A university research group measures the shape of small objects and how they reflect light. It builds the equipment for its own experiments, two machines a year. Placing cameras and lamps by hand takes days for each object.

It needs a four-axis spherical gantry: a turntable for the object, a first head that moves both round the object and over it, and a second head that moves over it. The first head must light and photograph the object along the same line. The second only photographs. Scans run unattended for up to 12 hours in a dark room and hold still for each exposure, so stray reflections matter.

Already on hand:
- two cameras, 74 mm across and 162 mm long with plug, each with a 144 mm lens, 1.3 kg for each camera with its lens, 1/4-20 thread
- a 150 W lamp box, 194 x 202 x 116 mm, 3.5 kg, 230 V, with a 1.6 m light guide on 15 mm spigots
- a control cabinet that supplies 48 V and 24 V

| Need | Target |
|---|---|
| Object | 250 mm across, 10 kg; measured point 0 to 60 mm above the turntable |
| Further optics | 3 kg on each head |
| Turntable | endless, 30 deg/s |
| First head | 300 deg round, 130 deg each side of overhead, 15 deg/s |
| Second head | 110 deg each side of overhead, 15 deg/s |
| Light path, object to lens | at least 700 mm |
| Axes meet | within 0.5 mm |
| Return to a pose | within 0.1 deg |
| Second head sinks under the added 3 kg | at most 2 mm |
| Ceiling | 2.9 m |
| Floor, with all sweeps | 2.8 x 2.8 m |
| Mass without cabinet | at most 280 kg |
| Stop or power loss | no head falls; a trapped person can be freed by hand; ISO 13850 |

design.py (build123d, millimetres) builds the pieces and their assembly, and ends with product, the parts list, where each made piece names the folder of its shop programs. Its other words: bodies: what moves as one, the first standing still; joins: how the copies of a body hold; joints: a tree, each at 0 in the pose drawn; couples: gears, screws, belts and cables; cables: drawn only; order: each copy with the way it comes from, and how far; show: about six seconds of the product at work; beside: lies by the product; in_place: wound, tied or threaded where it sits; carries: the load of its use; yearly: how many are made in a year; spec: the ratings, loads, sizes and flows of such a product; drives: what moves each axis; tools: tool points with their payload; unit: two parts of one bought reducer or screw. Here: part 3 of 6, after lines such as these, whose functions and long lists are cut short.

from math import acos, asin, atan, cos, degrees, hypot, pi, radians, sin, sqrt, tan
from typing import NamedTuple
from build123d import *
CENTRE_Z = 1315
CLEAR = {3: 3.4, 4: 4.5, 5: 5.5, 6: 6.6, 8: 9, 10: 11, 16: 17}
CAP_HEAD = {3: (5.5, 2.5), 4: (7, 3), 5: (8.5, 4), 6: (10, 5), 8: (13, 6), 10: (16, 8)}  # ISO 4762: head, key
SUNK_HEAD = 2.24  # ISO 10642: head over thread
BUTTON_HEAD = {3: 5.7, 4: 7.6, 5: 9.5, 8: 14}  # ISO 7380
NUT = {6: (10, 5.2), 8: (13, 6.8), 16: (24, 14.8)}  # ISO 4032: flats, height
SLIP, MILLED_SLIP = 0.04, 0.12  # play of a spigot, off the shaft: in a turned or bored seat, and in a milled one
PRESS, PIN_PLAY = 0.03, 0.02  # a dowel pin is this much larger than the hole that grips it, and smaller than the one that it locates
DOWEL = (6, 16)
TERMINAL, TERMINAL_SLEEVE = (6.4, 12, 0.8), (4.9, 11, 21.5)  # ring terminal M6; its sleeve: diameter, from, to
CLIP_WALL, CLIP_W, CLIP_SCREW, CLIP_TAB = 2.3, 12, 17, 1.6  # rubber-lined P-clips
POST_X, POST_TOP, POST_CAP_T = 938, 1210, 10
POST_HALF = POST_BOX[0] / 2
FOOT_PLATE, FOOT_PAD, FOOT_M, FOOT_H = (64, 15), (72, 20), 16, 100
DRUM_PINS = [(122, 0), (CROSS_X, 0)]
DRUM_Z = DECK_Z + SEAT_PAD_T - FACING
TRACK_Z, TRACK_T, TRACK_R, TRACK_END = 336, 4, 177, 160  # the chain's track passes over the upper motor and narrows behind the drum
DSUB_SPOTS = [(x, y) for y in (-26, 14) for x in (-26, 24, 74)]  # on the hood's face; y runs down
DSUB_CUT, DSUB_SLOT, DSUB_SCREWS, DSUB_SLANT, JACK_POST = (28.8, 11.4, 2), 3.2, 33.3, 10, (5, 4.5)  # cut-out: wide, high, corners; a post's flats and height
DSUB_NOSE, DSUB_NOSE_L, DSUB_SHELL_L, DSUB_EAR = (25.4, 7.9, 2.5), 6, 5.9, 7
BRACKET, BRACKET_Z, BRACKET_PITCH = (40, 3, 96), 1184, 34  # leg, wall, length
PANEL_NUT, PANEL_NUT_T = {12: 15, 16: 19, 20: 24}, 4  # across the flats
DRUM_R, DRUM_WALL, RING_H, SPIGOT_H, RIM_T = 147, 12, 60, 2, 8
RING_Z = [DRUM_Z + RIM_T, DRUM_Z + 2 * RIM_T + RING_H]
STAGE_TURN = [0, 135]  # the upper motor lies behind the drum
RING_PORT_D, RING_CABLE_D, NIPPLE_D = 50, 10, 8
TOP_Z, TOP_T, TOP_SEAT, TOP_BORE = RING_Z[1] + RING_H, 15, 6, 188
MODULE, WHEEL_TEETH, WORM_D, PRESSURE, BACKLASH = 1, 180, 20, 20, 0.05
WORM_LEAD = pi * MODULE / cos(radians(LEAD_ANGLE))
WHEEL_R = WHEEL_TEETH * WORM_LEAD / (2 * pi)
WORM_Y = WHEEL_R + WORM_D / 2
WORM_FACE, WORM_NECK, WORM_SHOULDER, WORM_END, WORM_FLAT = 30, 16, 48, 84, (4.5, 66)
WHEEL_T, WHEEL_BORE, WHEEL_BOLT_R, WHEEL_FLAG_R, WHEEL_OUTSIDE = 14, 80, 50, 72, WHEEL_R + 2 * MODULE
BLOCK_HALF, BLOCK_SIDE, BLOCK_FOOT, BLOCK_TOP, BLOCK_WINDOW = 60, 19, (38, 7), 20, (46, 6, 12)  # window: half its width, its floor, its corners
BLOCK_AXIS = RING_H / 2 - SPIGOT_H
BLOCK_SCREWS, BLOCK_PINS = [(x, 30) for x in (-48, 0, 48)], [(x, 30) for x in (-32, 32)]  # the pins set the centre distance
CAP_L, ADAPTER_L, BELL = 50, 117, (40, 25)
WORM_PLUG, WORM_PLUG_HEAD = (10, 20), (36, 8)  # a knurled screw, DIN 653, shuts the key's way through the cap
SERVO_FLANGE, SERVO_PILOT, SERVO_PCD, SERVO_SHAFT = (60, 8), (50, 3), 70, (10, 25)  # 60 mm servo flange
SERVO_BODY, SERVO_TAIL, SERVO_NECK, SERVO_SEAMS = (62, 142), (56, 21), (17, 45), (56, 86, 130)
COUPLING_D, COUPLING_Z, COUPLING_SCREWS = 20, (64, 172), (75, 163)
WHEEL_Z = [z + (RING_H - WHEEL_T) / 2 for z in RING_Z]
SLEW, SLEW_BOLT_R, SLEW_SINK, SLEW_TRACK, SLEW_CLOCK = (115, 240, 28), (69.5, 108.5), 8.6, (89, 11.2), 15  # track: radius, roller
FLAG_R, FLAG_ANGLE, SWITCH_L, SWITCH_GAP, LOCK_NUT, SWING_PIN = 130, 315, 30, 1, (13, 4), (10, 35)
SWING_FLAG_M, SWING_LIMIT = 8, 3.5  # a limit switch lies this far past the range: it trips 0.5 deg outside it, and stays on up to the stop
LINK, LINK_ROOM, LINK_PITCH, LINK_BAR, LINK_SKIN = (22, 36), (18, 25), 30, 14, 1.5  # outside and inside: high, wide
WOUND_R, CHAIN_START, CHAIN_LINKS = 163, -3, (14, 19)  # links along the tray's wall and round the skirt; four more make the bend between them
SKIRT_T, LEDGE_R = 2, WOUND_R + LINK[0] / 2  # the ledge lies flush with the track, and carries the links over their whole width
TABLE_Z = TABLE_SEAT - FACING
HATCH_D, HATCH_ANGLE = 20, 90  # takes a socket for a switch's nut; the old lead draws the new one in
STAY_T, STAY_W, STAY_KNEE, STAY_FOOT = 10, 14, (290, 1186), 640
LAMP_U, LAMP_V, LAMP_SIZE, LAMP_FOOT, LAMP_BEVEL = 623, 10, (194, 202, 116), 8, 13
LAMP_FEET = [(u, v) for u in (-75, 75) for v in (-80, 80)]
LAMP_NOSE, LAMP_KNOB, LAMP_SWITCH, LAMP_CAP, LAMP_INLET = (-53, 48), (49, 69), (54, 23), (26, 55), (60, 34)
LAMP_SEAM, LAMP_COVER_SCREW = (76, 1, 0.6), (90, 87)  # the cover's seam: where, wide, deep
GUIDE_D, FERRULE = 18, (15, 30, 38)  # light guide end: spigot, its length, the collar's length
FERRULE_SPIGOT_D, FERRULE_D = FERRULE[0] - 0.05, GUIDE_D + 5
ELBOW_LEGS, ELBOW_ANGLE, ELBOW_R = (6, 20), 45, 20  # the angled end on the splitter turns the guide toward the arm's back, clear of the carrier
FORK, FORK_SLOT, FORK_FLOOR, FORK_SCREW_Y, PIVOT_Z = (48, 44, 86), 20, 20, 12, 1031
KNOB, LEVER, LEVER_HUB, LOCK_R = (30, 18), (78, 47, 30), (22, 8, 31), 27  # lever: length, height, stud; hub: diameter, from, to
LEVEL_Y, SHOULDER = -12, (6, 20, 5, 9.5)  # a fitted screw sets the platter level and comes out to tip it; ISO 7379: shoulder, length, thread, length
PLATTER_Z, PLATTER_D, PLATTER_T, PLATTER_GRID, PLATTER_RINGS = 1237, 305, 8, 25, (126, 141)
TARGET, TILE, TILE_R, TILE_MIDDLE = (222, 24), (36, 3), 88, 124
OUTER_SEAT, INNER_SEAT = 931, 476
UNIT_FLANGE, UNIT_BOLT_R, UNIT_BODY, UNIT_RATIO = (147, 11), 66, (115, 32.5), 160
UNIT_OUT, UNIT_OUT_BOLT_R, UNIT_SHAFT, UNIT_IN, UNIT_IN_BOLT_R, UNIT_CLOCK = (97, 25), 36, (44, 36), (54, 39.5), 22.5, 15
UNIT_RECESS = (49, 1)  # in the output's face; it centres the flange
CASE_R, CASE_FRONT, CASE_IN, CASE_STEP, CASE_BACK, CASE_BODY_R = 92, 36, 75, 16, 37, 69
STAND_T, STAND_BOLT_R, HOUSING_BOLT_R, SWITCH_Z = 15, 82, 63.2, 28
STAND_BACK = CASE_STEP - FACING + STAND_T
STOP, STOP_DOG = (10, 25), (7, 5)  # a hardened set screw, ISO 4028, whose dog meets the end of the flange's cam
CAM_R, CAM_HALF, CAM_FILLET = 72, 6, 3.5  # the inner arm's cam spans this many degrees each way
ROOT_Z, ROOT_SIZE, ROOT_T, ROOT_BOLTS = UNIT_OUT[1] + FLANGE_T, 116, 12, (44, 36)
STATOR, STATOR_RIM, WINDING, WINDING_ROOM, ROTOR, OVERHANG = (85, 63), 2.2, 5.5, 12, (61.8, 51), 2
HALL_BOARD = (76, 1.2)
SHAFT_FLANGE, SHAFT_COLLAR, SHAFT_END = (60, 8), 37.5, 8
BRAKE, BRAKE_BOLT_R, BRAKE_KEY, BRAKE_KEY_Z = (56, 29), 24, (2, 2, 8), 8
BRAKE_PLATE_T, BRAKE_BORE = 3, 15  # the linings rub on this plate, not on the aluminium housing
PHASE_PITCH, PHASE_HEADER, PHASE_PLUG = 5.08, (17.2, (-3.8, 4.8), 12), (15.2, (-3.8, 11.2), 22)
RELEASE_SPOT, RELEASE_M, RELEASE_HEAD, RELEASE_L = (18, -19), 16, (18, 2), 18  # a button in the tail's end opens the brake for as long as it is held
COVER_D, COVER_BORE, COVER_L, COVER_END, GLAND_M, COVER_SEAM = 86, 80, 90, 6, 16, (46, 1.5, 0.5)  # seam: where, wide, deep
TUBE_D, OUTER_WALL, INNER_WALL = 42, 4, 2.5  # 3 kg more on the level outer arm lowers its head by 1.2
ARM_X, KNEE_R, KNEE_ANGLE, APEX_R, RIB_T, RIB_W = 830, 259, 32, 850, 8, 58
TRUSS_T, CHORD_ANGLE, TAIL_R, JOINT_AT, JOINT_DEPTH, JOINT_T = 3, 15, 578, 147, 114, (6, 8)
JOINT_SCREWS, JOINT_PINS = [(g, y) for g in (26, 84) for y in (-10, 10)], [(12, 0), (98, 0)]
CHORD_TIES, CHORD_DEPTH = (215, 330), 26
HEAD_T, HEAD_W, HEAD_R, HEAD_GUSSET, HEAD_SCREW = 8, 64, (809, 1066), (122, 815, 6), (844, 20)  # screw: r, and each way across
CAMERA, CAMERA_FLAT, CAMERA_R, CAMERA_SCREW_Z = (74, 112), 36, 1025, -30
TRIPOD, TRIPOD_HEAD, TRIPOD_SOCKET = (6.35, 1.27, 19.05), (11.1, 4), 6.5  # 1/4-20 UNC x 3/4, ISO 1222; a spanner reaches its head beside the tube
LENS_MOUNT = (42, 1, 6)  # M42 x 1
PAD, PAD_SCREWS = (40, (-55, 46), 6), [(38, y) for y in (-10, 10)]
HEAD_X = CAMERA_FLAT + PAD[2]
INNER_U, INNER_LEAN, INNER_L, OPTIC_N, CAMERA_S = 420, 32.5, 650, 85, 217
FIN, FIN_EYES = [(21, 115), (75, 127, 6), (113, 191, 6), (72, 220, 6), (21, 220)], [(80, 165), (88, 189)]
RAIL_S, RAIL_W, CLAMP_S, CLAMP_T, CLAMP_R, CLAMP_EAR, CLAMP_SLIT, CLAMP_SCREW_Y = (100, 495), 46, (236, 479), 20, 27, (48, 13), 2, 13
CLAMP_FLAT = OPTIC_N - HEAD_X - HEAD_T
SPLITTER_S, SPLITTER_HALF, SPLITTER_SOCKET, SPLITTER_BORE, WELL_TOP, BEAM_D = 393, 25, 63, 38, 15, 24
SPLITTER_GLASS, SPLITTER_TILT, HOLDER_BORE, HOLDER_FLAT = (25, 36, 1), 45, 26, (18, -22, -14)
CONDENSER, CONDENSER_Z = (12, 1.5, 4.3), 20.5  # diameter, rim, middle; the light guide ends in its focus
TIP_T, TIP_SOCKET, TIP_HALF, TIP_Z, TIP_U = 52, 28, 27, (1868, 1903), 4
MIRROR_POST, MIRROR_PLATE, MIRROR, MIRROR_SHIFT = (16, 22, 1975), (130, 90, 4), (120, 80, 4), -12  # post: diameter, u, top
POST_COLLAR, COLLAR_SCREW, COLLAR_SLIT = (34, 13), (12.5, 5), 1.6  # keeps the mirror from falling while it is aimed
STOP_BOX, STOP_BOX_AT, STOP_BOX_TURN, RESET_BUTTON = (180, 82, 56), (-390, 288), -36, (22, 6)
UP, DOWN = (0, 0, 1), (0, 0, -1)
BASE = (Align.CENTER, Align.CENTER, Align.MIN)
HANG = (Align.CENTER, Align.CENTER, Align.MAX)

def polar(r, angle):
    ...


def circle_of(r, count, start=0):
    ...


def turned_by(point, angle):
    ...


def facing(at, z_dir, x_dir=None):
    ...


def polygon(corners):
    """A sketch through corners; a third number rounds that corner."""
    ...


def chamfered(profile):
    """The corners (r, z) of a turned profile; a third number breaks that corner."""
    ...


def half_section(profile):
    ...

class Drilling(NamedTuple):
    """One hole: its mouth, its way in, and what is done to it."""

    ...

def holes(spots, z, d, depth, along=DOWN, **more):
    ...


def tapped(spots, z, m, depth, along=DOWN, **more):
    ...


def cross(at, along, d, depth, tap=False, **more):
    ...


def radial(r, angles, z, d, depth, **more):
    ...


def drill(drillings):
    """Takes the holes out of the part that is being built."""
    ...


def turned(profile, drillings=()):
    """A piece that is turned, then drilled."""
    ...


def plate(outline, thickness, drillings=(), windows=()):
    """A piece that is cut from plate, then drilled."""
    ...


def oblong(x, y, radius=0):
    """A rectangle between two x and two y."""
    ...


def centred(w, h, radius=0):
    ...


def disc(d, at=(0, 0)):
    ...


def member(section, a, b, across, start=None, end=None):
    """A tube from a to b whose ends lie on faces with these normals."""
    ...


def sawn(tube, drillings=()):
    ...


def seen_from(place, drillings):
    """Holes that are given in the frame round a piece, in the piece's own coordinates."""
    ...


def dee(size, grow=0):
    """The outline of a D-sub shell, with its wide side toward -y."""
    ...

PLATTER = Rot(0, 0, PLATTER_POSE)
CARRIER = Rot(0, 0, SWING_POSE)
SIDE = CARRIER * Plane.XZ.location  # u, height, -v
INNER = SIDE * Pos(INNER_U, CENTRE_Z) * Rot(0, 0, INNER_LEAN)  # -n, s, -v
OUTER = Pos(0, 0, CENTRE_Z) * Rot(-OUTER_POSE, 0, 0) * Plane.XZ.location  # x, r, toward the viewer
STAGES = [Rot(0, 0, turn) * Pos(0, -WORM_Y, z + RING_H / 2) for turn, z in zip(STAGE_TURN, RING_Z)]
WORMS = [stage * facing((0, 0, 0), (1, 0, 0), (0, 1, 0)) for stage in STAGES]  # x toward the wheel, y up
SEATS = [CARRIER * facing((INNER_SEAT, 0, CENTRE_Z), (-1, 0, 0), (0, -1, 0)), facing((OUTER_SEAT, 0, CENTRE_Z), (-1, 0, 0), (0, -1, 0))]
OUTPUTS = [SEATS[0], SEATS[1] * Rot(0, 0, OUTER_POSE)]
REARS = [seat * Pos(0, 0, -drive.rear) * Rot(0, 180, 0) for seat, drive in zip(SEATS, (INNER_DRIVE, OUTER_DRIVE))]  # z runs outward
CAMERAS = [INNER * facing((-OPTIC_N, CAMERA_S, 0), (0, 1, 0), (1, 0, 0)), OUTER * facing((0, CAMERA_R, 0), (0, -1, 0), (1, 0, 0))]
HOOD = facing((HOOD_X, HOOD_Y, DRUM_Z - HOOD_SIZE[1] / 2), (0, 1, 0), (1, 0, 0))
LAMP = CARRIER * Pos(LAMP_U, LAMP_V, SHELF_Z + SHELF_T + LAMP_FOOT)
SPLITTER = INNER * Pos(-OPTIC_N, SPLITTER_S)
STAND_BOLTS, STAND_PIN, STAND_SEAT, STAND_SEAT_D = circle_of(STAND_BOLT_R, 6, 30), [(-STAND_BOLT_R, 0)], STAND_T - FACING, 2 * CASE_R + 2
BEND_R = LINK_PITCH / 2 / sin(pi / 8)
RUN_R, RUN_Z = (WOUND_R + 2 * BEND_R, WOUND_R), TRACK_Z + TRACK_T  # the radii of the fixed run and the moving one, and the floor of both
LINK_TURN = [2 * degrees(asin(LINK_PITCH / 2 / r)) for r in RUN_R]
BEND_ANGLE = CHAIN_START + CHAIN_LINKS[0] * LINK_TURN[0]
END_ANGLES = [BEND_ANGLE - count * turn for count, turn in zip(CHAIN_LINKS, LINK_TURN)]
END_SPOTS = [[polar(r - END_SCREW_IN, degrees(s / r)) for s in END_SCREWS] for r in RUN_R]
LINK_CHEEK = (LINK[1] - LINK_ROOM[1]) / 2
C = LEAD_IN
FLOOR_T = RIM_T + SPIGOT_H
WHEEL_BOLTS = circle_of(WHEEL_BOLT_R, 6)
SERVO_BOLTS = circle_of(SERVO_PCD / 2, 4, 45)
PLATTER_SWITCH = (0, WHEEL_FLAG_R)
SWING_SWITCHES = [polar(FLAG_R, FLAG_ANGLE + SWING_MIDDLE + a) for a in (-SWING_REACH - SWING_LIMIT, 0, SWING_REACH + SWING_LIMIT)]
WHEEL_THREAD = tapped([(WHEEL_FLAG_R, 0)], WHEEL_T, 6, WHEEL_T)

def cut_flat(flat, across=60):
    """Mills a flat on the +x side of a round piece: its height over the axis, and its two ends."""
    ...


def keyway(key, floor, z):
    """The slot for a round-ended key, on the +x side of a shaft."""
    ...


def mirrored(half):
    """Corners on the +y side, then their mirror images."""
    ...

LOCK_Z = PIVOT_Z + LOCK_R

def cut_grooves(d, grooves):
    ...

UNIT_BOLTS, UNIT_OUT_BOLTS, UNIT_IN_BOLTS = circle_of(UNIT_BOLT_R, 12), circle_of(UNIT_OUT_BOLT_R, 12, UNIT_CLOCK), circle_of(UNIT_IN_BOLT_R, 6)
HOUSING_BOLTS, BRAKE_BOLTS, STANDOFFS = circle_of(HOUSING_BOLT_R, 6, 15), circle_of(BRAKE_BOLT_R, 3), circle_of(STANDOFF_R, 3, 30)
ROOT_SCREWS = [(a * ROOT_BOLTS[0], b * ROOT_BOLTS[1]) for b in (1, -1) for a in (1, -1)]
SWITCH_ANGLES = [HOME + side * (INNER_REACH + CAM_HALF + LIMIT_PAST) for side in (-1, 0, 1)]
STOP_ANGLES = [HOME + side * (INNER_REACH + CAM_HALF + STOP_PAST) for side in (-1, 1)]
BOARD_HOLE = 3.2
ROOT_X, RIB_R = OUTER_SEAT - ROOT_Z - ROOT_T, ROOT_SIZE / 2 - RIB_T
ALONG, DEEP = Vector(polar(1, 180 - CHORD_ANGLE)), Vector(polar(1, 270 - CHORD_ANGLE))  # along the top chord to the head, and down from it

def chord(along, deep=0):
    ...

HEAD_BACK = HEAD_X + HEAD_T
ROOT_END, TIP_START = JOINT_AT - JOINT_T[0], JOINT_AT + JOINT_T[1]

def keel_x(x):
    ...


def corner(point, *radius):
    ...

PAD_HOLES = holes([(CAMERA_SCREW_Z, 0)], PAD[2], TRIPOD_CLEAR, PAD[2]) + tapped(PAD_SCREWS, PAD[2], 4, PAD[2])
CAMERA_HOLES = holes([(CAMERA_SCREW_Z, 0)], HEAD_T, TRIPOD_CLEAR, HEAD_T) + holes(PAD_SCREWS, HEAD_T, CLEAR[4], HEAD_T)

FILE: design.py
def make_head_gusset():
    reach, low, thickness = HEAD_GUSSET
    return plate(polygon([(HEAD_BACK, low), (HEAD_BACK + 5, low), corner(keel_x(reach)), corner(keel_x(HEAD_BACK))]), thickness)


def make_camera_pad():
    return plate(oblong(PAD[1], (-PAD[0] / 2, PAD[0] / 2), 4), PAD[2], PAD_HOLES)


# ================================================================ inner arm
def on_arm(u, z):
    """A point of the side view, across and along the inner arm's tube."""
    return turned_by((u - INNER_U, z - CENTRE_Z), -INNER_LEAN)


LEAN = radians(INNER_LEAN)
INNER_ROOT_U = INNER_SEAT - ROOT_Z - ROOT_T
INNER_TUBE = member((TUBE_D, INNER_WALL), (0, (INNER_U - INNER_ROOT_U) / sin(LEAN), 0), (0, INNER_L, 0), (1, 0, 0), polar(1, -INNER_LEAN))
TIP_BOLT_S = INNER_L - TIP_SOCKET / 2
INNER_TUBE_HOLES = seen_from(INNER_TUBE.place, cross((0, TIP_BOLT_S, TUBE_D / 2), DOWN, CLEAR[6], TUBE_D))
CLAMP_SPOTS = [(s - CAMERA_S, y) for s in CLAMP_S for y in (-CLAMP_SCREW_Y, CLAMP_SCREW_Y)]
SPLITTER_SPOTS = [(SPLITTER_S - CAMERA_S, y) for y in (-CLAMP_SCREW_Y, CLAMP_SCREW_Y)]
RAIL_HOLES = CAMERA_HOLES + holes(SPLITTER_SPOTS, HEAD_T, CLEAR[5], HEAD_T) + holes(CLAMP_SPOTS, 0, CLEAR[5], HEAD_T, UP, countersink=11.4)
CLAMP_BORE, CLAMP_BOLT_X = TUBE_D + 0.3, CLAMP_EAR[0] - 11
CLAMP_FOOT_HOLES = [h for y in (-CLAMP_SCREW_Y, CLAMP_SCREW_Y) for h in cross((-CLAMP_FLAT, y, CLAMP_T / 2), (1, 0, 0), 5, 9.5, tap=True, blind=True)]
EAR_T = CLAMP_EAR[1] - CLAMP_SLIT / 2
CLAMP_EAR_HOLES = cross((CLAMP_BOLT_X, CLAMP_EAR[1], CLAMP_T / 2), (0, -1, 0), CLEAR[6], EAR_T) + cross((CLAMP_BOLT_X, -CLAMP_EAR[1], CLAMP_T / 2), (0, 1, 0), 6,
    EAR_T, tap=True)
THUMB_Z = SPLITTER_SOCKET - FERRULE[1] / 2
SPLITTER_BEAM = cross((0, SPLITTER_HALF, 0), (0, -1, 0), BEAM_D, 2 * SPLITTER_HALF)
SPLITTER_GUIDE = cross((0, 0, SPLITTER_SOCKET), DOWN, FERRULE[0], FERRULE[1] + 1, kind="ream", blind=True)
CONDENSER_SEAT = cross((0, 0, WELL_TOP), UP, CONDENSER[0] - 2, SPLITTER_SOCKET - FERRULE[1] - WELL_TOP, counterbore=(CONDENSER[0] + 0.1, CONDENSER_Z - WELL_TOP))
HOLDER_R, HOLDER_SCREW_Z = (SPLITTER_BORE - MILLED_SLIP) / 2, sum(HOLDER_FLAT[1:]) / 2
HOLDER = [(HOLDER_BORE / 2, -SPLITTER_HALF, C), (HOLDER_R, -SPLITTER_HALF, C), (HOLDER_R, WELL_TOP, C), (HOLDER_BORE / 2, WELL_TOP)]
HOLDER_BEAM = cross((0, -HOLDER_R, 0), (0, 1, 0), BEAM_D, HOLDER_R)
GLASS_BACK = Rot(-SPLITTER_TILT, 0, 0) * Pos(0, 0, -SPLITTER_GLASS[2])  # the coated face looks at lamp and mirror, and lies where the two beams cross
SPLITTER_HOLES = ([h for _, z in SPLITTER_SPOTS for h in cross((HEAD_X, 0, z), (-1, 0, 0), 5, 10, tap=True, blind=True)]
    + cross((-SPLITTER_HALF, 0, THUMB_Z), (1, 0, 0), 4, SPLITTER_HALF - FERRULE[0] / 2 + 0.5, tap=True))
HOLDER_THREAD = cross((-SPLITTER_HALF, 0, HOLDER_SCREW_Z), (1, 0, 0), 4, SPLITTER_HALF - SPLITTER_BORE / 2 + 0.5, tap=True)
# The mirror lies where the camera's line of sight crosses the vertical axis, and halves the angle between them.
MIRROR_Z = CENTRE_Z + (INNER_U - OPTIC_N * cos(LEAN)) / tan(LEAN) - OPTIC_N * sin(LEAN)
MIRROR_BACK = MIRROR[2] + MIRROR_PLATE[2]
MIRROR_FRAME = Pos(0, MIRROR_Z) * Rot(0, 0, INNER_LEAN / 2) * facing((0, 0, 0), (0, 1, 0), (1, 0, 0))
POST_SPOT = (MIRROR_POST[1] + MIRROR_BACK * sin(LEAN / 2)) / cos(LEAN / 2)
POST_FOOT, MIRROR_NORMAL = (MIRROR_FRAME * Pos(POST_SPOT, 0, MIRROR_BACK)).position, (*polar(1, 90 + INNER_LEAN / 2), 0)
POST_ROD = member((MIRROR_POST[0], 0), POST_FOOT, (MIRROR_POST[1], MIRROR_POST[2], 0), (1, 0, 0), MIRROR_NORMAL)
POST_ROD_HOLES = seen_from(POST_ROD.place, cross(tuple(POST_FOOT), MIRROR_NORMAL, 4, 9, tap=True, blind=True))
MIRROR_PLATE_HOLES = holes([(POST_SPOT, 0)], 0, CLEAR[4], MIRROR_PLATE[2], UP, countersink=9.2)
TIP_BORE, TIP_SET_Z = TUBE_D + 0.4, sum(TIP_Z) / 2
TIP_BOLT = cross((0, TIP_BOLT_S, TIP_T / 2), DOWN, CLEAR[6], TIP_T) + cross((TIP_HALF, TIP_BOLT_S, 0), (-1, 0, 0), 5, TIP_HALF - TIP_BORE / 2 + 0.5, tap=True)
TIP_POST_HOLES = (cross((*on_arm(MIRROR_POST[1], TIP_Z[1]), 0), (*polar(-1, 90 - INNER_LEAN), 0), MIRROR_POST[0] + 0.05, TIP_Z[1] - TIP_Z[0], kind="ream")
    + cross((*on_arm(TIP_U, TIP_SET_Z), 0), (*polar(1, -INNER_LEAN), 0), 5, MIRROR_POST[1] - MIRROR_POST[0] / 2 - TIP_U + 0.6, tap=True))


def make_inner_tube():
    return sawn(INNER_TUBE, INNER_TUBE_HOLES)


def make_guide_fin():
    return plate(polygon(FIN), TRUSS_T, windows=[disc(8, eye) for eye in FIN_EYES])


def make_rail():
    return plate(oblong([s - CAMERA_S for s in RAIL_S], (-RAIL_W / 2, RAIL_W / 2), 4), HEAD_T, RAIL_HOLES)


def clamp_outline():
    return polygon(mirrored([(-CLAMP_FLAT, CLAMP_R, 3), (CLAMP_R / 2, CLAMP_R, 8), (CLAMP_R, CLAMP_EAR[1], 7), (*CLAMP_EAR, 3)]))


def make_rail_clamp():
    return plate(clamp_outline(), CLAMP_T, CLAMP_FOOT_HOLES + CLAMP_EAR_HOLES, [disc(CLAMP_BORE), oblong((0, CLAMP_EAR[0]), (-CLAMP_SLIT / 2, CLAMP_SLIT / 2))])


def splitter_outline():
    return Plane.XZ * polygon([(-SPLITTER_HALF, -SPLITTER_HALF, 3), (HEAD_X, -SPLITTER_HALF, 1), (HEAD_X, SPLITTER_SOCKET, 3), (-SPLITTER_HALF, SPLITTER_SOCKET, 3)])


def make_splitter_block():
    """The well stays open: the half of the light that goes straight on leaves there."""
    with BuildPart() as part:
        extrude(splitter_outline(), SPLITTER_HALF, both=True)
        with Locations((0, 0, WELL_TOP)):
            Cylinder(SPLITTER_BORE / 2, SPLITTER_HALF + WELL_TOP, align=HANG, mode=Mode.SUBTRACT)
        drill(SPLITTER_BEAM + SPLITTER_GUIDE + CONDENSER_SEAT + SPLITTER_HOLES + HOLDER_THREAD)
    return part.part


def make_splitter_holder():
    """A mitred sleeve that carries the plate by its corners. It stops on the well's floor, and a set screw on its flat clocks it."""
    with BuildPart() as part:
        revolve(half_section(HOLDER), Axis.Z)
        with Locations(Rot(0, 0, 180)):
            cut_flat(HOLDER_FLAT)
        drill(HOLDER_BEAM)
        split(bisect_by=Plane(GLASS_BACK), keep=Keep.BOTTOM)
    return part.part


def tip_outline():
    level = lambda n, z: (n, (z - CENTRE_Z - n * sin(LEAN)) / cos(LEAN))  # where a side of the socket reaches this height
    mouth = INNER_L - TIP_SOCKET
    return polygon([(TIP_HALF, mouth), (*level(TIP_HALF, TIP_Z[1]), 10), (*on_arm(TIP_U, TIP_Z[1]), 4), (*on_arm(TIP_U, TIP_Z[0]), 4), (*level(-TIP_HALF, TIP_Z[0]), 9),
        (-TIP_HALF, mouth)])


def make_tip_block():
    with BuildPart() as part:
        extrude(tip_outline(), TIP_T / 2, both=True)
        with Locations(facing((0, INNER_L, 0), (0, -1, 0))):
            Cylinder(TIP_BORE / 2, TIP_SOCKET, align=BASE, mode=Mode.SUBTRACT)
        drill(TIP_BOLT + TIP_POST_HOLES)
    return part.part


def make_mirror_post():
    return sawn(POST_ROD, POST_ROD_HOLES)


def make_mirror_plate():
    return plate(Pos(MIRROR_SHIFT, 0) * centred(*MIRROR_PLATE[:2], 6), MIRROR_PLATE[2], MIRROR_PLATE_HOLES)


# ================================================================ bought parts
def stepped(*steps, bore=0, start=0):
    """A round part from (diameter, up to z) steps."""
    profile, z = [(bore / 2, start)], start
    for d, top in steps:
        profile, z = profile + [(d / 2, z), (d / 2, top)], top
    return profile + [(bore / 2, z)]


def hexagon(flats, z0, z1, mode=Mode.ADD):
    with BuildSketch(Plane.XY.offset(z0)) as sketch:
        RegularPolygon(flats / 2, 6, major_radius=False)
    extrude(sketch.sketch, z1 - z0, dir=UP, mode=mode)

def make_screw(standard, m, length):
    shank = [(0, -length), (m / 2, -length, 0.1 * m)]
    (head, key), button = CAP_HEAD[m], BUTTON_HEAD.get(m, 0) / 2
    profile, top, key = {
        "ISO4762": ([(m / 2, 0), (head / 2, 0), (head / 2, m, 0.08 * m), (0, m)], m, key),
        "ISO10642": ([(m / 2, (1 - SUNK_HEAD) * m / 2), (SUNK_HEAD * m / 2, 0), (0, 0)], 0, 0.6 * m),
        "ISO7380": ([(m / 2, 0), (button, 0), (button, 0.1 * m), (0.4 * m, 0.55 * m), (0, 0.55 * m)], 0.55 * m, 0.62 * m),
        "ISO4026": ([(m / 2, 0), (0, 0)], 0, m / 2)}[standard]
    with BuildPart() as part:
        revolve(half_section(shank + profile), Axis.Z)
        hexagon(key, top - 0.45 * m, top, Mode.SUBTRACT)
    return part.part


def make_tilt_stop():
    with BuildPart() as part:
        revolve(half_section(stepped((STOP_DOG[0], STOP_DOG[1] - STOP[1]), (STOP[0], 0), start=-STOP[1])), Axis.Z)
        hexagon(STOP[0] / 2, -4, 0, Mode.SUBTRACT)
    return part.part


def make_tripod_screw():
    with BuildPart() as part:
        revolve(half_section([(0, -TRIPOD[2]), (TRIPOD[0] / 2, -TRIPOD[2], 0.6), (TRIPOD[0] / 2, 0), (0, 0)]), Axis.Z)
        hexagon(TRIPOD_HEAD[0], 0, TRIPOD_HEAD[1])
    return part.part


def make_shoulder_screw():
    d, length, m, thread = SHOULDER
    with BuildPart() as part:
        revolve(half_section(stepped((m, -length - 2.4), (m - 1.1, -length), (d - PIN_PLAY, 0), (10, 4.5), start=-length - thread)), Axis.Z)
        hexagon(3, 2.1, 4.5, Mode.SUBTRACT)
    return part.part


def make_nut(m, flats=None, height=None):
    with BuildPart() as part:
        hexagon(flats or NUT[m][0], 0, height or NUT[m][1])
        Hole(m / 2)
    return part.part


def make_washer(size):
    return turned(stepped(size[1:], bore=size[0]))


def make_pin(d, length):
    return turned([(0, 0), (d / 2, 0, d / 10), (d / 2, length, d / 10), (0, length)])


def make_terminal():
    d, start, end = TERMINAL_SLEEVE
    with BuildPart() as part:
        extrude(disc(TERMINAL[1]) + oblong((0, start + 1), (-1.7, 1.7)) - disc(TERMINAL[0]), TERMINAL[2], dir=UP)
        with Locations(facing((start, 0, 2), (1, 0, 0))):
            Cylinder(d / 2, end - start, align=BASE)
    return part.part


def clip_middle(bundle):
    return bundle / 2 + CLIP_WALL + 0.2


def make_clip(bundle):
    """The bundle runs along y; the tab lies on z = 0, toward +x."""
    with BuildPart() as part:
        extrude(oblong((0, CLIP_SCREW + CLIP_W / 2), (-CLIP_W / 2, CLIP_W / 2)), CLIP_TAB, dir=UP)
        with Locations(facing((0, 0, clip_middle(bundle)), (0, 1, 0))):
            Cylinder(bundle / 2 + CLIP_WALL, CLIP_W)
            Cylinder(bundle / 2, CLIP_W, mode=Mode.SUBTRACT)
        drill(holes([(CLIP_SCREW, 0)], CLIP_TAB, 5.3, CLIP_TAB))
    return part.part


def chain_pins(aside=0):
    """The chain's pins from its fixed end, round the bend, to its end on the ledge; aside is outward of the bend."""
    fixed, wound = [[polar(RUN_R[k] + side * aside, END_ANGLES[k] + n * LINK_TURN[k]) for n in range(CHAIN_LINKS[k] + 1)] for k, side in enumerate((1, -1))]
    bend = [turned_by(Vector(WOUND_R + BEND_R, 0) + Vector(polar(BEND_R + aside, angle)), BEND_ANGLE) for angle in (45, 90, 135)]
    return fixed + bend + wound[::-1]


def make_chain_run(k):
    """What lies on the track (0) or on the ledge (1) stands still on it; the end links are open above, so that the cables can leave."""
    pins, (high, wide) = chain_pins(), LINK
    links = [facing((*a, 0), UP, Vector(b) - Vector(a)) for a, b in zip(pins, pins[1:])]
    with BuildSketch() as cheek:
        SlotCenterPoint((LINK_PITCH / 2, 0), (LINK_PITCH, 0), high)
    skin = cheek.sketch - disc(high + 1.5, (LINK_PITCH, 0)) - disc(high / 3)
    bars = [Pos(LINK_PITCH / 2, side * (high + LINK_ROOM[0]) / 4) * centred(LINK_BAR, (high - LINK_ROOM[0]) / 2) for side in (-1, 1)]
    layers = [(cheek.sketch, links, 0, LINK_CHEEK), (bars, links[1:-1], LINK_CHEEK, wide - LINK_CHEEK),
        (cheek.sketch, links[1:-1], wide - LINK_CHEEK, wide - LINK_SKIN), (skin, links[1:-1], wide - LINK_SKIN, wide)]
    with BuildPart() as part:
        for shape, places, low, top in layers:
            with BuildSketch(Plane.XY.offset(low)):
                with Locations(*places):
                    add(shape)
                Circle((LEDGE_R + TRACK_R) / 2 + (0.25, -0.25)[k], mode=(Mode.SUBTRACT, Mode.INTERSECT)[k])
            extrude(amount=top - low)
        drill(holes([turned_by(spot, END_ANGLES[k]) for spot in END_SPOTS[k]], LINK_CHEEK, CLEAR[4], LINK_CHEEK))
    return part.part


def wheel_section(z):
    """The wheel's teeth at the height z over the worm's axis: what the worm's thread leaves standing as the two roll together."""

    def flank(r, side):
        reached = []
        for x in range(-WORM_FACE // 2, WORM_FACE // 2 + 1):
            y = WORM_Y - sqrt(r**2 - x**2)
            half = WORM_LEAD / 4 + BACKLASH / 2 - (hypot(y, z) - WORM_D / 2) * tan(radians(PRESSURE))
            thread = side * half + WORM_LEAD * atan(z / y) / (2 * pi)
            reached.append(side * (asin(x / r) - (x - thread) / WHEEL_R))
        return side * degrees(max(reached))

    root = WORM_Y - sqrt((WORM_D / 2 + 1.25 * MODULE) ** 2 - z**2)
    tip = min(WORM_Y - sqrt((WORM_D / 2 - MODULE) ** 2 - z**2), WHEEL_OUTSIDE)
    gap = [(r, flank(r, side)) for r, side in ((tip, -1), (root, -1), (root, 1), (tip, 1))]
    return Wire.make_polygon([(*polar(r, a + 360 * (k + 0.5) / WHEEL_TEETH), WHEEL_T / 2 + z) for k in range(WHEEL_TEETH) for r, a in gap])


def make_worm_wheel():
    """Throated, so that the worm bears along lines: 165 MPa at 65 N m, 230 at 130."""
    bore = [(0, 0), (WHEEL_BORE / 2 + C, 0), (WHEEL_BORE / 2, C), (WHEEL_BORE / 2, WHEEL_T - C), (WHEEL_BORE / 2 + C, WHEEL_T), (0, WHEEL_T)]
    with BuildPart() as part:
        add(Solid.make_loft([wheel_section(WHEEL_T * k / 4) for k in range(-2, 3)]), clean=False)
        revolve(half_section(bore), Axis.Z, mode=Mode.SUBTRACT, clean=False)
        drill(holes(WHEEL_BOLTS, WHEEL_T, CLEAR[6], WHEEL_T) + WHEEL_THREAD)
    return part.part


def ball_row(r, width, height):
    """The balls of an angular contact bearing, as a ridge that carries thrust from ring to ring."""
    return [(r, width / 2 - height), (r + height, width / 2), (r, width / 2 + height)] if height else []


def make_bearing_inner(size, row=0):
    bore, outside, width = size
    r = (bore + 0.3 * (outside - bore)) / 2
    return turned([(bore / 2, 0), (r, 0), *ball_row(r, width, row), (r, width), (bore / 2, width)])


def make_bearing_outer(size, row=0):
    bore, outside, width = size
    seal, ring = (bore + 0.3 * (outside - bore)) / 2 + 0.1, (bore + 0.74 * (outside - bore)) / 2
    return turned([(seal, 0.5), (ring, 0.5), (ring, 0), (outside / 2, 0, 0.3), (outside / 2, width, 0.3), (ring, width), (ring, width - 0.5), (seal, width - 0.5),
        *ball_row(seal, width, row)[::-1]])


def make_key(key):
    with BuildPart() as part:
        extrude(keyway(key, 0, 0), key[1])
    return part.part


def make_rod(d, z0, z1):
    return turned([(0, z0), (d / 2, z0, d / 16), (d / 2, z1, d / 16), (0, z1)])


def make_puck(d, height):
    return turned(stepped((d, height)))


def make_glass(length, width, thickness):
    return plate(centred(length, width), thickness)


def make_condenser():
    d, rim, middle = CONDENSER
    with BuildPart() as part:
        with BuildSketch(Plane.XZ):
            with BuildLine():
                Polyline((0, middle), (0, 0), (d / 2, 0), (d / 2, rim))
                TangentArc((0, middle), (d / 2, rim), tangent=(1, 0))
            make_face()
        revolve(axis=Axis.Z)
    return part.part


COLLAR_THREAD = cross((COLLAR_SCREW[0], -COLLAR_SLIT / 2, POST_COLLAR[1] / 2), (0, -1, 0), 5, 13, tap=True)


def make_post_collar():
    (d, height), (x, seat) = POST_COLLAR, COLLAR_SCREW
    with BuildPart() as part:
        revolve(half_section([(MIRROR_POST[0] / 2, 0), (d / 2, 0, C), (d / 2, height, C), (MIRROR_POST[0] / 2, height)]), Axis.Z)
        extrude(oblong((0, d), (-COLLAR_SLIT / 2, COLLAR_SLIT / 2)), height, dir=UP, mode=Mode.SUBTRACT)
        drill(COLLAR_THREAD + cross((x, d / 2, height / 2), (0, -1, 0), CLEAR[5], d / 2, counterbore=(9.4, d / 2 - seat)))
    return part.part


def make_target():
    return turned([(0, -TARGET[1]), (TARGET[0] / 2, -TARGET[1], 1), (TARGET[0] / 2, 0, 2), (0, 0)])


def make_foot():
    r, h = FOOT_PAD[0] / 2, FOOT_PAD[1]
    return turned([(0, 0), (r, 0, 2), (r, h / 2), (FOOT_M, h), (0, h)])


def make_foot_stem():
    with BuildPart() as part:
        hexagon(NUT[FOOT_M][0], FOOT_PAD[1], FOOT_PAD[1] + 8)
        with Locations((0, 0, FOOT_PAD[1])):
            Cylinder(FOOT_M / 2, FOOT_H - FOOT_PAD[1], align=BASE)
    return part.part


def make_tube_plug(box):
    w, h, wall = box
    with BuildPart() as part:
        extrude(centred(w, h, 2 * wall), 4, dir=UP)
        extrude(centred(w - 2 * wall, h - 2 * wall, wall), 14, dir=DOWN)
        extrude(centred(w - 2 * wall - 5, h - 2 * wall - 5, 2), 14, dir=DOWN, mode=Mode.SUBTRACT)
    return part.part


BUSH_D, BUSH_BORE = RING_CABLE_D + 0.5, 7


def make_grommet():
    return turned(stepped((BUSH_D, 0), (14, 2), bore=BUSH_BORE, start=-DRUM_WALL))


def make_grease_plug():
    return turned(stepped((BUSH_D, 0), (14, 2), bore=BUSH_BORE, start=-DRUM_WALL)[:-1] + [(0, 2), (0, 0), (BUSH_BORE / 2, 0)])


def make_hatch_plug():
    return turned(stepped((HATCH_D + 0.5, 0), (HATCH_D + 5, 2), start=-8))


NIPPLE_THREAD = 5


def make_grease_nipple():
    """Its shank reaches from the worm block out through the ring."""
    out = DRUM_R - WORM_Y - BLOCK_SIDE + 1
    with BuildPart() as part:
        revolve(half_section([(1, -NIPPLE_THREAD), (3, -NIPPLE_THREAD), (3, 0), (NIPPLE_D / 2, 0), (NIPPLE_D / 2, out), (2.5, out + 4), (2.5, out + 6), (3.25, out + 7.5),
            (2, out + 10.5), (1, out + 10.5)]), Axis.Z)
        hexagon(NIPPLE_D + 1, out, out + 4)
    return part.part


SLEW_THREADS = tapped(circle_of(SLEW_BOLT_R[0], 12), SLEW[2], 8, SLEW[2])
UNIT_OUT_THREADS = tapped(circle_of(UNIT_OUT_BOLT_R, 12), UNIT_OUT[1], 5, 7.5)
UNIT_IN_THREADS = tapped(UNIT_IN_BOLTS, -UNIT_IN[1], 4, 4.5, UP)
COUPLING_THREADS = [h for z in COUPLING_SCREWS for h in radial(COUPLING_D / 2, [90], z, 4, (COUPLING_D - SERVO_SHAFT[0]) / 2 + 0.5, tap=True)]
DSUB_SPOT_PAIR = [(-DSUB_SCREWS / 2, 0), (DSUB_SCREWS / 2, 0)]
DSUB_THREADS = tapped(DSUB_SPOT_PAIR, 0, 3, 6, UP)
CAMERA_THREAD = [Drilling((CAMERA_FLAT, 0, CAMERA_SCREW_Z), (-1, 0, 0), TRIPOD[0], TRIPOD_SOCKET, "tap", pitch=TRIPOD[1]),
    Drilling((0, 0, 0), DOWN, LENS_MOUNT[0], LENS_MOUNT[2] + 2, "tap", pitch=LENS_MOUNT[1])]
LAMP_FRONT = LAMP_SIZE[1] / 2
NOSE_END, NOSE_D = LAMP_FRONT + 20, 32
LAMP_THREADS = tapped(LAMP_FEET, -LAMP_FOOT, 4, 10, UP) + cross((LAMP_NOSE[0], NOSE_END - 8, LAMP_NOSE[1] + NOSE_D / 2), DOWN, 4,
    (NOSE_D - FERRULE[0]) / 2 + 0.5, tap=True)
SERVO_Z = BLOCK_HALF + ADAPTER_L
SERVO_PLUG = (0, -SERVO_BODY[0] / 2 - 12, SERVO_SEAMS[2] - 16)


def slewing_track(gap):
    """The ridge of rollers, from below to above."""
    r, h, middle = SLEW_TRACK[0], 0.707 * SLEW_TRACK[1], SLEW[2] / 2
    return [(r + gap, middle - h), (r + gap + h, middle), (r + gap, middle + h)]


def make_slewing_inner():
    r, edge, (low, _, high) = SLEW_TRACK[0] - 0.25, 0.05 * SLEW[2], slewing_track(0)
    return turned([(SLEW[0] / 2, 0, edge), (r, 0), (r, low[1]), *slewing_track(0), (r, high[1]), (r, SLEW[2]), (SLEW[0] / 2, SLEW[2], edge)], SLEW_THREADS)


def make_slewing_outer():
    r, edge = SLEW_TRACK[0] + 0.25, 0.05 * SLEW[2]
    return turned([(SLEW[1] / 2, 0, edge), (r, 0), *slewing_track(0.25), (r, SLEW[2]), (SLEW[1] / 2, SLEW[2], edge)],
        holes(circle_of(SLEW_BOLT_R[1], 12), SLEW[2], CLEAR[8], SLEW[2], counterbore=(14, SLEW_SINK)))


def make_servo_motor():
    with BuildPart() as part:
        pilot, neck, r, tail, end = (SERVO_PILOT[0] - SLIP) / 2, SERVO_PILOT[0] / 2 + 2, SERVO_BODY[0] / 2, SERVO_TAIL[0] / 2, SERVO_BODY[1] + SERVO_TAIL[1]
        revolve(half_section([(0, -SERVO_PILOT[1]), (pilot, -SERVO_PILOT[1]), (pilot, 0), (neck, 0), (neck, SERVO_NECK[0]), (r, SERVO_NECK[1]), (r, SERVO_BODY[1], 1),
            (tail, SERVO_BODY[1]), (tail, end, 2), (0, end)]), Axis.Z)
        cut_grooves(SERVO_BODY[0], [(z, 1.2, 0.8) for z in SERVO_SEAMS])
        with Locations(*[facing((1 - r, 0, z + 6), (-1, 0, 0)) for z in SERVO_SEAMS[1:]]):  # two screw heads
            Cylinder(3.5, 3, align=BASE)
        extrude(centred(SERVO_FLANGE[0], SERVO_FLANGE[0], 5), SERVO_FLANGE[1], dir=UP)
        with Locations(facing(SERVO_PLUG, (0, 1, 0))):
            Cylinder(8, 16, align=BASE)
        drill(holes(SERVO_BOLTS, SERVO_FLANGE[1], CLEAR[4], SERVO_FLANGE[1]) + holes([(0, 0)], -SERVO_PILOT[1], SERVO_SHAFT[0] + 0.1, 44, UP))
    return part.part


def make_servo_shaft():
    with BuildPart() as part:
        revolve(half_section(stepped((SERVO_SHAFT[0], 40), start=-SERVO_SHAFT[1])), Axis.Z)
        with Locations((0, WORM_FLAT[0], -6)):
            Box(SERVO_SHAFT[0], SERVO_SHAFT[0], SERVO_SHAFT[1], align=(Align.CENTER, Align.MIN, Align.MAX), mode=Mode.SUBTRACT)
    return part.part


def make_coupling():
    z0, z1 = COUPLING_Z
    return turned(stepped((COUPLING_D, z0 + 24), (COUPLING_D - 4, z1 - 24), (COUPLING_D, z1), bore=SERVO_SHAFT[0] + 0.02, start=z0), COUPLING_THREADS)


def make_reducer_housing():
    body, flange, top, low = UNIT_BODY[0] / 2, UNIT_FLANGE[0] / 2, UNIT_OUT[1] - 1, -UNIT_BODY[1]
    bore, nest, seam = UNIT_SHAFT[0] / 2 + 0.45, UNIT_OUT[0] / 2 + 0.45, 0.8 * low
    cover = [(bore, low), (body, low, 0.8), (body, seam), (body - 0.4, seam), (body - 0.4, seam + 0.5), (body, seam + 0.5)]
    return turned(cover + [(body, 0), (flange, 0), (flange, UNIT_FLANGE[1]), (body, UNIT_FLANGE[1]), (body, top, 0.8), (nest, top), (nest, 2), (bore, 2)],
        holes(UNIT_BOLTS, UNIT_FLANGE[1], CLEAR[5], UNIT_FLANGE[1]) + holes(circle_of(0.86 * body, 6, 30), low, 0.14 * body, 2, UP))


def make_reducer_output():
    r, top, bore, seal = UNIT_OUT[0] / 2, UNIT_OUT[1], UNIT_SHAFT[0] / 2 + 0.45, UNIT_RECESS[0] / 2
    return turned([(bore, 2.3), (r, 2.3, 0.5), (r, top, 0.5), (seal, top), (seal, top - UNIT_RECESS[1]), (bore, top - UNIT_RECESS[1])], UNIT_OUT_THREADS)


def make_reducer_input():
    (outside, bore), top, step = UNIT_SHAFT, UNIT_OUT[1] + 1, -UNIT_BODY[1] - 0.4
    return turned([(bore / 2, -UNIT_IN[1]), (UNIT_IN[0] / 2, -UNIT_IN[1]), (UNIT_IN[0] / 2, step), (outside / 2, step), (outside / 2, top, 0.5), (bore / 2, top, 0.5)],
        UNIT_IN_THREADS)


def make_stator(drive):
    coils = STATOR[0] - 2 * STATOR_RIM
    return turned(stepped((HALL_BOARD[0], -WINDING), (coils, 0), (STATOR[0], drive.stack), (coils, drive.stack + WINDING), bore=STATOR[1],
        start=-WINDING - HALL_BOARD[1]))


def make_rotor(drive):
    return turned(stepped((ROTOR[0], drive.stack + OVERHANG), bore=ROTOR[1], start=-OVERHANG))


def make_brake_body():
    r = BRAKE[0] / 2
    with BuildPart() as part:
        revolve(half_section([(BRAKE_BORE / 2, 5.15), (r, 5.15), (r, BRAKE[1], 0.5), (BRAKE_BORE / 2, BRAKE[1])]), Axis.Z)
        with Locations(*BRAKE_BOLTS):
            Cylinder(2.75, 6, align=BASE)
        drill(holes(BRAKE_BOLTS, BRAKE[1], 3.2, BRAKE[1]))
    return part.part


def make_brake_disc():
    with BuildPart() as part:
        revolve(half_section(stepped((40.5, 5.07), (14, 10.07), bore=SHAFT_END, start=0.07)), Axis.Z)
        extrude(oblong((-SHAFT_END / 2 - 1, 0), (-BRAKE_KEY[0] / 2, BRAKE_KEY[0] / 2)), BRAKE[1], dir=UP, mode=Mode.SUBTRACT)
    return part.part


def standoff_thread(length):
    return tapped([(0, 0)], length, 3, min(7, length - 1))


def make_standoff(flats, length):
    with BuildPart() as part:
        hexagon(flats, 0, length)
        Cylinder(1.5, 6, align=HANG)
        drill(standoff_thread(length))
    return part.part


def make_gland():
    with BuildPart() as part:
        hexagon(19, 0, 3.5)
        revolve(half_section([(0, -8), (GLAND_M / 2, -8), (GLAND_M / 2, 5.5), (10.6, 5.5), (10.6, 25, 3), (0, 25)]), Axis.Z)
        Hole(4.5)
    return part.part


def make_round_connector(m):
    """Panel socket with its plug on; the thread points to +z, through the panel."""
    return turned(stepped((0.7 * m, -2.8 * m), (1.1 * m, -1.7 * m), (1.45 * m, -0.6 * m), (m, -3), (1.4 * m, 0), (m, 12), (0.8 * m, 24), start=-3.2 * m))


def make_panel_nut(m):
    return make_nut(m, PANEL_NUT[m], PANEL_NUT_T)


def make_dsub_socket():
    with BuildPart() as part:
        extrude(centred(39.2, 12.5, 2), 6, dir=UP)
        extrude(centred(26, 11, 2), 14, dir=UP)
        extrude(dee(DSUB_NOSE), DSUB_NOSE_L, dir=DOWN)
        drill(DSUB_THREADS)
    return part.part


def make_dsub_plug():
    with BuildPart() as part:
        extrude(centred(40, 15, 2), DSUB_EAR, dir=DOWN)
        extrude(Plane.XZ * polygon([(-13, 0), (13, 0), (13, -26, 6), (7, -40), (-7, -40), (-13, -26, 6)]), 7.5, both=True)
        extrude(dee(DSUB_NOSE, 0.7), DSUB_SHELL_L, dir=UP)
        extrude(dee(DSUB_NOSE, 0.2), DSUB_SHELL_L, dir=UP, mode=Mode.SUBTRACT)
        drill(holes(DSUB_SPOT_PAIR, 0, BOARD_HOLE, DSUB_EAR))
    return part.part


def make_phase_connector():
    """Header with its plug on; the origin lies on the board, amid the pins."""
    (header_l, header_y, header_h), (plug_l, plug_y, plug_h) = PHASE_HEADER, PHASE_PLUG
    with BuildPart() as part:
        extrude(oblong((-header_l / 2, header_l / 2), header_y), header_h, dir=UP)
        extrude(Pos(0, 0, header_h) * oblong((-plug_l / 2, plug_l / 2), plug_y), plug_h - header_h, dir=UP)
        drill(holes([(n * PHASE_PITCH, 0) for n in (-1, 0, 1)], plug_h, 3, 6))
    return part.part


def make_release_button():
    """Its head lies on the panel at z = 0."""
    (d, height), r = RELEASE_HEAD, RELEASE_M / 2
    return turned([(0, -RELEASE_L), (r - 1, -RELEASE_L), (r - 1, -12), (r, -12), (r, 0), (d / 2, 0), (d / 2, height, 0.8), (6, height), (6, height + 0.3), (0, height + 0.3)])


def make_worm_plug():
    (m, length), (d, height) = WORM_PLUG, WORM_PLUG_HEAD
    return turned([(0, -length), (m / 2, -length, 1), (m / 2, 0), (d / 2, 0, C), (d / 2, height, C), (0, height)])


KNOB_THREAD = tapped([(0, 0)], 0, 8, KNOB[1] - 4, UP)


def make_knob():
    with BuildPart() as part:
        revolve(half_section([(0, 0), (8, 0), (8, 5), (KNOB[0] / 2, 5, 1), (KNOB[0] / 2, KNOB[1], 2), (0, KNOB[1])]), Axis.Z)
        with PolarLocations(KNOB[0] / 2 + 1.5, 8):
            Cylinder(3.5, KNOB[1], align=BASE, mode=Mode.SUBTRACT)
        drill(KNOB_THREAD)
    return part.part


def make_lever():
    (length, height, stud), (d, low, top) = LEVER, LEVER_HUB
    with BuildPart() as part:
        for x, z, across, thick in ((0, 0.76 * top, 13, 10), (0.3 * length, 0.88 * top, 12, 9), (length, height - 5, 16, 10)):
            with BuildSketch(Plane((x, 0, z), x_dir=(0, 1, 0), z_dir=(1, 0, 0))):
                RectangleRounded(across, thick, 4)
        loft()
        revolve(half_section([(0, -stud), (4, -stud, 0.8), (4, 0), (8, 0, C), (8, low), (d / 2, low), (0.44 * d, top, 1.5), (0, top)]), Axis.Z)
    return part.part


def make_thumbscrew():
    return turned(stepped((4, 0), (12, 6), start=-20))


def make_camera():
    with BuildPart() as part:
        revolve(half_section([(0, -CAMERA[1]), (CAMERA[0] / 2, -CAMERA[1], 2), (CAMERA[0] / 2, 0, 1), (0, 0)]), Axis.Z)
        cut_flat((CAMERA_FLAT, -CAMERA[1], 0))
        drill(CAMERA_THREAD)
    return part.part


CAMERA_PLUG_Z = -CAMERA[1] - 50


def make_camera_back():
    return turned(stepped((22, -CAMERA[1] - 42), (16, -CAMERA[1] - 34), (30, -CAMERA[1] - 26), (50, -CAMERA[1]), start=CAMERA_PLUG_Z))


def make_lens():
    return turned(stepped((LENS_MOUNT[0], 0), (46, 66), (52, 78), (49, 84), (60, 104), (57, 108), (60, 126), (48, 144), start=-LENS_MOUNT[2])[:-1]
        + [(20, 144), (20, 140), (0, 140)])


def make_lamp_box():
    x, z = LAMP_SIZE[0] / 2, LAMP_SIZE[2]
    front = lambda at, y=LAMP_FRONT: facing((at[0], y, at[1]), (0, 1, 0))
    panel = lambda rim: polygon(chamfered([(-8, rim), (x - rim, rim), (x - rim, z - rim, LAMP_BEVEL - rim / 2), (-8, z - rim)]))
    with BuildPart() as part:
        extrude(Plane.XZ * polygon(chamfered([(-x, 0, 2), (x, 0, 2), (x, z, LAMP_BEVEL), (-x, z, LAMP_BEVEL)])), LAMP_FRONT, both=True)
        with Locations(*[(u, -LAMP_FRONT, z / 2) for u in range(-78, 20, 9)]):  # vents at the back
            Box(4, 8, 76, mode=Mode.SUBTRACT)
        with Locations(*[(side * x, 0, LAMP_SEAM[0]) for side in (-1, 1)]):  # the cover's seams
            Box(2 * LAMP_SEAM[2], LAMP_SIZE[1], LAMP_SEAM[1], mode=Mode.SUBTRACT)
        with Locations(*[facing((side * x, *LAMP_COVER_SCREW), (side, 0, 0)) for side in (-1, 1)]):  # its screws
            Cylinder(2.5, 1.5, align=BASE)
        extrude(Plane.XZ.offset(-LAMP_FRONT) * (panel(4) - panel(4 + LAMP_SEAM[1])), LAMP_SEAM[2], dir=(0, -1, 0), mode=Mode.SUBTRACT)  # the front panel's seam
        with Locations((LAMP_INLET[0], -LAMP_FRONT, LAMP_INLET[1])):  # mains inlet with its fuse drawer
            Box(30, 10, 34)
        extrude(Plane.XZ.offset(-LAMP_FRONT) * polygon(chamfered([(-x + 2, 2), (-8, 2), (-8, z - 6), (-x + 2, z - 6, LAMP_BEVEL - 4)])), 4, dir=(0, 1, 0))  # lamp door
        with Locations(front((-17, 92)), front((-83, 14))):  # its two screws
            Cylinder(5, 8, align=BASE)
        with Locations(front(LAMP_NOSE)):
            Cylinder(NOSE_D / 2, NOSE_END - LAMP_FRONT, align=BASE)
        with Locations(*LAMP_FEET):
            Cylinder(10, LAMP_FOOT, align=HANG)
        drill(LAMP_THREADS + cross((LAMP_NOSE[0], NOSE_END, LAMP_NOSE[1]), (0, -1, 0), FERRULE[0], FERRULE[1] + 2))
    return part.part


def make_lamp_knob():
    return turned([(0, 0), (15, 0), (15, 4), (11, 5), (10, 20, 1), (0, 20)])


def make_lamp_bezel():
    return plate(centred(36, 20, 2), 3)


def make_lamp_rocker():
    with BuildPart() as part:
        extrude(Plane.XZ * polygon([(-12, 0), (12, 0), (12, 1), (0, 2), (-12, 5)]), 6.5, both=True)
    return part.part


def make_lamp_cap():
    return turned([(0, 0), (32, 0), (32, 5, 1), (26, 5), (25, 2), (0, 2)])


def make_ferrule():
    return turned(stepped((FERRULE_SPIGOT_D, 0), (FERRULE_D, FERRULE[2]), start=-FERRULE[1]))


ELBOW_MOUTH = Pos(ELBOW_R, 0, ELBOW_LEGS[0]) * Rot(0, ELBOW_ANGLE, 0) * Pos(-ELBOW_R, 0, ELBOW_LEGS[1])


def make_guide_elbow():
    with BuildPart() as part:
        with BuildSketch(Plane.XY.offset(ELBOW_LEGS[0])):
            Circle(FERRULE_D / 2)
        revolve(axis=Axis((ELBOW_R, 0, ELBOW_LEGS[0]), (0, 1, 0)), revolution_arc=ELBOW_ANGLE)
        with Locations(ELBOW_MOUTH):
            Cylinder(FERRULE_D / 2, ELBOW_LEGS[1], align=HANG)
        Cylinder(FERRULE_D / 2, ELBOW_LEGS[0], align=BASE)
        Cylinder(FERRULE_SPIGOT_D / 2, FERRULE[1], align=HANG)
    return part.part


def make_stop_box():
    with BuildPart() as part:
        extrude(centred(*STOP_BOX[:2], 16), STOP_BOX[2], dir=UP)
        fillet(part.edges().group_by(Axis.Z)[-1], 7)
        with Locations(facing((STOP_BOX[0] / 2, 0, 24), (1, 0, 0))):  # knock-out
            Cylinder(12, 3, mode=Mode.SUBTRACT)
    return part.part


def make_stop_button():
    return turned([(0, 0), (14, 0), (14, 18), (20, 20), (20, 28), (12, 33), (0, 34)])


def make_tie(section, peak, tail):
    """A cable tie round a member and the cables that lie under its peak, with its tail left on."""
    with BuildSketch() as inside:
        add(section)
        add(polygon(peak))
    with BuildPart() as part:
        with BuildSketch():
            offset(inside.sketch, 1.2, kind=Kind.INTERSECTION)
            add(tail)
            add(inside.sketch, mode=Mode.SUBTRACT)
        extrude(amount=2.5, both=True)
    return part.part


def make_box_tie(box):
    x, y, r = box[0] / 2, box[1] / 2, 2 * box[2]
    return make_tie(centred(2 * x, 2 * y, r), [(-x + 2, -y + 2), (-12, -y - 10), (12, -y - 10), (x - 2, -y + 2), (0, 0)],
        Pos(10, -y - 10) * Rot(0, 0, -20) * oblong((0, 95), (-1.2, 0)))


def make_tube_tie():
    r = TUBE_D / 2
    return make_tie(disc(TUBE_D), [(0, 0), polar(r, -48), (r + 8, -4), (r + 8, 4), polar(r, 48)], oblong((r + 8, r + 16), (-3, 3)))


def make_chord_tie():
    y = TUBE_D / 2 + TRUSS_T
    return make_tie(oblong((-CHORD_DEPTH, 0), (-y, y)), [(-5, 0), (0, 2 - y), (7, -3), (7, 3), (0, y - 2)], Pos(7, 0) * Rot(0, 0, -30) * oblong((0.5, 55), (-0.6, 0.6)))


def make_stay_tie():
    x, y = STAY_T / 2, STAY_W / 2
    return make_tie(centred(STAY_T, STAY_W), [(0, 0), (x, -y), (x + 7, -3), (x + 7, 3), (x, y)], oblong((x + 7, x + 13), (-3, 3)))


# ================================================================ where the copies go
def spotted(frame, spots, z, flip=False):
    return [frame * Pos(x, y, z) * Rot(180 * flip, 0, 0) for x, y in spots]


def spokes(frame, r, angles, z):
    return [frame * facing((*polar(r, a), z), (*polar(1, a), 0)) for a in angles]


WORLD = Location()
PLUNGE = 0.1  # a countersunk head lies this far under the face
A1_WHEEL, A2_WHEEL = PLATTER * Pos(0, 0, WHEEL_Z[0]), CARRIER * Pos(0, 0, WHEEL_Z[1])
WORM_ENDS = [worm * Rot(0, 180, 0) for worm in WORMS]
PADS = [camera * facing((CAMERA_FLAT, 0, 0), (1, 0, 0), UP) for camera in CAMERAS]
RAIL, HEAD = [pad * Pos(0, 0, PAD[2]) for pad in PADS]
CLAMPS = [INNER * facing((0, s - CLAMP_T / 2, 0), (0, 1, 0), (1, 0, 0)) for s in CLAMP_S]
ROOTS = [output * Pos(0, 0, ROOT_Z) for output in OUTPUTS]
JOINT = OUTER * facing(chord(ROOT_END), ALONG, DEEP)
TOP_CHORD = OUTER * facing(chord(0), DEEP, ALONG)
GUARD_AT = Pos(0, -CASE_R, 0) * Plane.XZ.location
POST_PLUGS = [Pos(POST_X + x, -POST_HALF - BRACKET[0] / 2 - 3, BRACKET_Z) for x in (-BRACKET_PITCH, 0, BRACKET_PITCH)]
PIVOTS = [PLATTER * facing((side * FORK[0] / 2, 0, PIVOT_Z), (side, 0, 0)) for side in (-1, 1)]
LOCK = PLATTER * facing((FORK[0] / 2, 0, LOCK_Z), (1, 0, 0), DOWN)
LEVEL_PIN = PLATTER * facing((-FORK[0] / 2, LEVEL_Y, LOCK_Z), (-1, 0, 0))
COLLAR = SIDE * facing((MIRROR_POST[1], TIP_Z[1], 0), (0, 1, 0), (-1, 0, 0))
FERRULES = [LAMP * facing((LAMP_NOSE[0], NOSE_END, LAMP_NOSE[1]), (0, 1, 0)), SPLITTER * Pos(0, 0, SPLITTER_SOCKET)]

ON_TARGET = PLATTER * Pos(0, 0, PLATTER_Z + PLATTER_T + TARGET[1])
TILES = spotted(ON_TARGET, circle_of(TILE_R, 8, 22.5), 0)
STOP_AT = Pos(*STOP_BOX_AT) * Rot(0, 0, STOP_BOX_TURN)
SWITCHES = ([Pos(*PLATTER_SWITCH, WHEEL_Z[0] - 6 - SWITCH_GAP) * Rot(180, 0, 0)] + spotted(WORLD, SWING_SWITCHES, TABLE_Z - SWING_FLAG_M - SWITCH_GAP, True)
    + [place for seat in SEATS for place in spokes(seat, CAM_R + SWITCH_GAP, SWITCH_ANGLES, SWITCH_Z)])
SWITCH_NUTS = ([Pos(*PLATTER_SWITCH, DRUM_Z) * Rot(180, 0, 0)] + spotted(WORLD, SWING_SWITCHES, TOP_Z + TOP_T)
    + [place for seat in SEATS for place in spokes(seat, CASE_R, SWITCH_ANGLES, SWITCH_Z)])
TILT_STOPS = [place for seat in SEATS for place in spokes(seat, CAM_R + 0.5 + STOP[1] - STOP_DOG[1], STOP_ANGLES, SWITCH_Z)]
RING_BUSH = spokes(Rot(0, 0, STAGE_TURN[1]), DRUM_R, [90], RING_Z[1] + RING_H / 2)[0]
NIPPLES = [stage * facing((0, -BLOCK_SIDE, 0), (0, -1, 0)) for stage in STAGES]
LOCATING_PINS = ([place for stage in STAGES for place in spotted(stage, BLOCK_PINS, 0.5 - BLOCK_AXIS - FLOOR_T)] + spotted(WORLD, DRUM_PINS, DRUM_Z + FLOOR_T - DOWEL[1])
    + [place for seat in SEATS for place in spotted(seat, STAND_PIN, -CASE_STEP - DOWEL[1] / 2)] + spotted(JOINT, JOINT_PINS, sum(JOINT_T) - DOWEL[1]))
DSUBS = [HOOD * Pos(spot) for spot in DSUB_SPOTS]
BRAKES = [rear * Pos(0, 0, BRAKE_PLATE_T) for rear in REARS]
ROOT_WASHERS = [place for root in ROOTS for place in spotted(root, ROOT_SCREWS, ROOT_T)]
STAND_WASHERS = [place for seat in SEATS for place in spotted(seat, STAND_BOLTS, -STAND_BACK, True)]
BOTTOM_RIB = OUTER * facing((ARM_X, -RIB_R - RIB_T, 0), (0, 1, 0), (1, 0, 0))
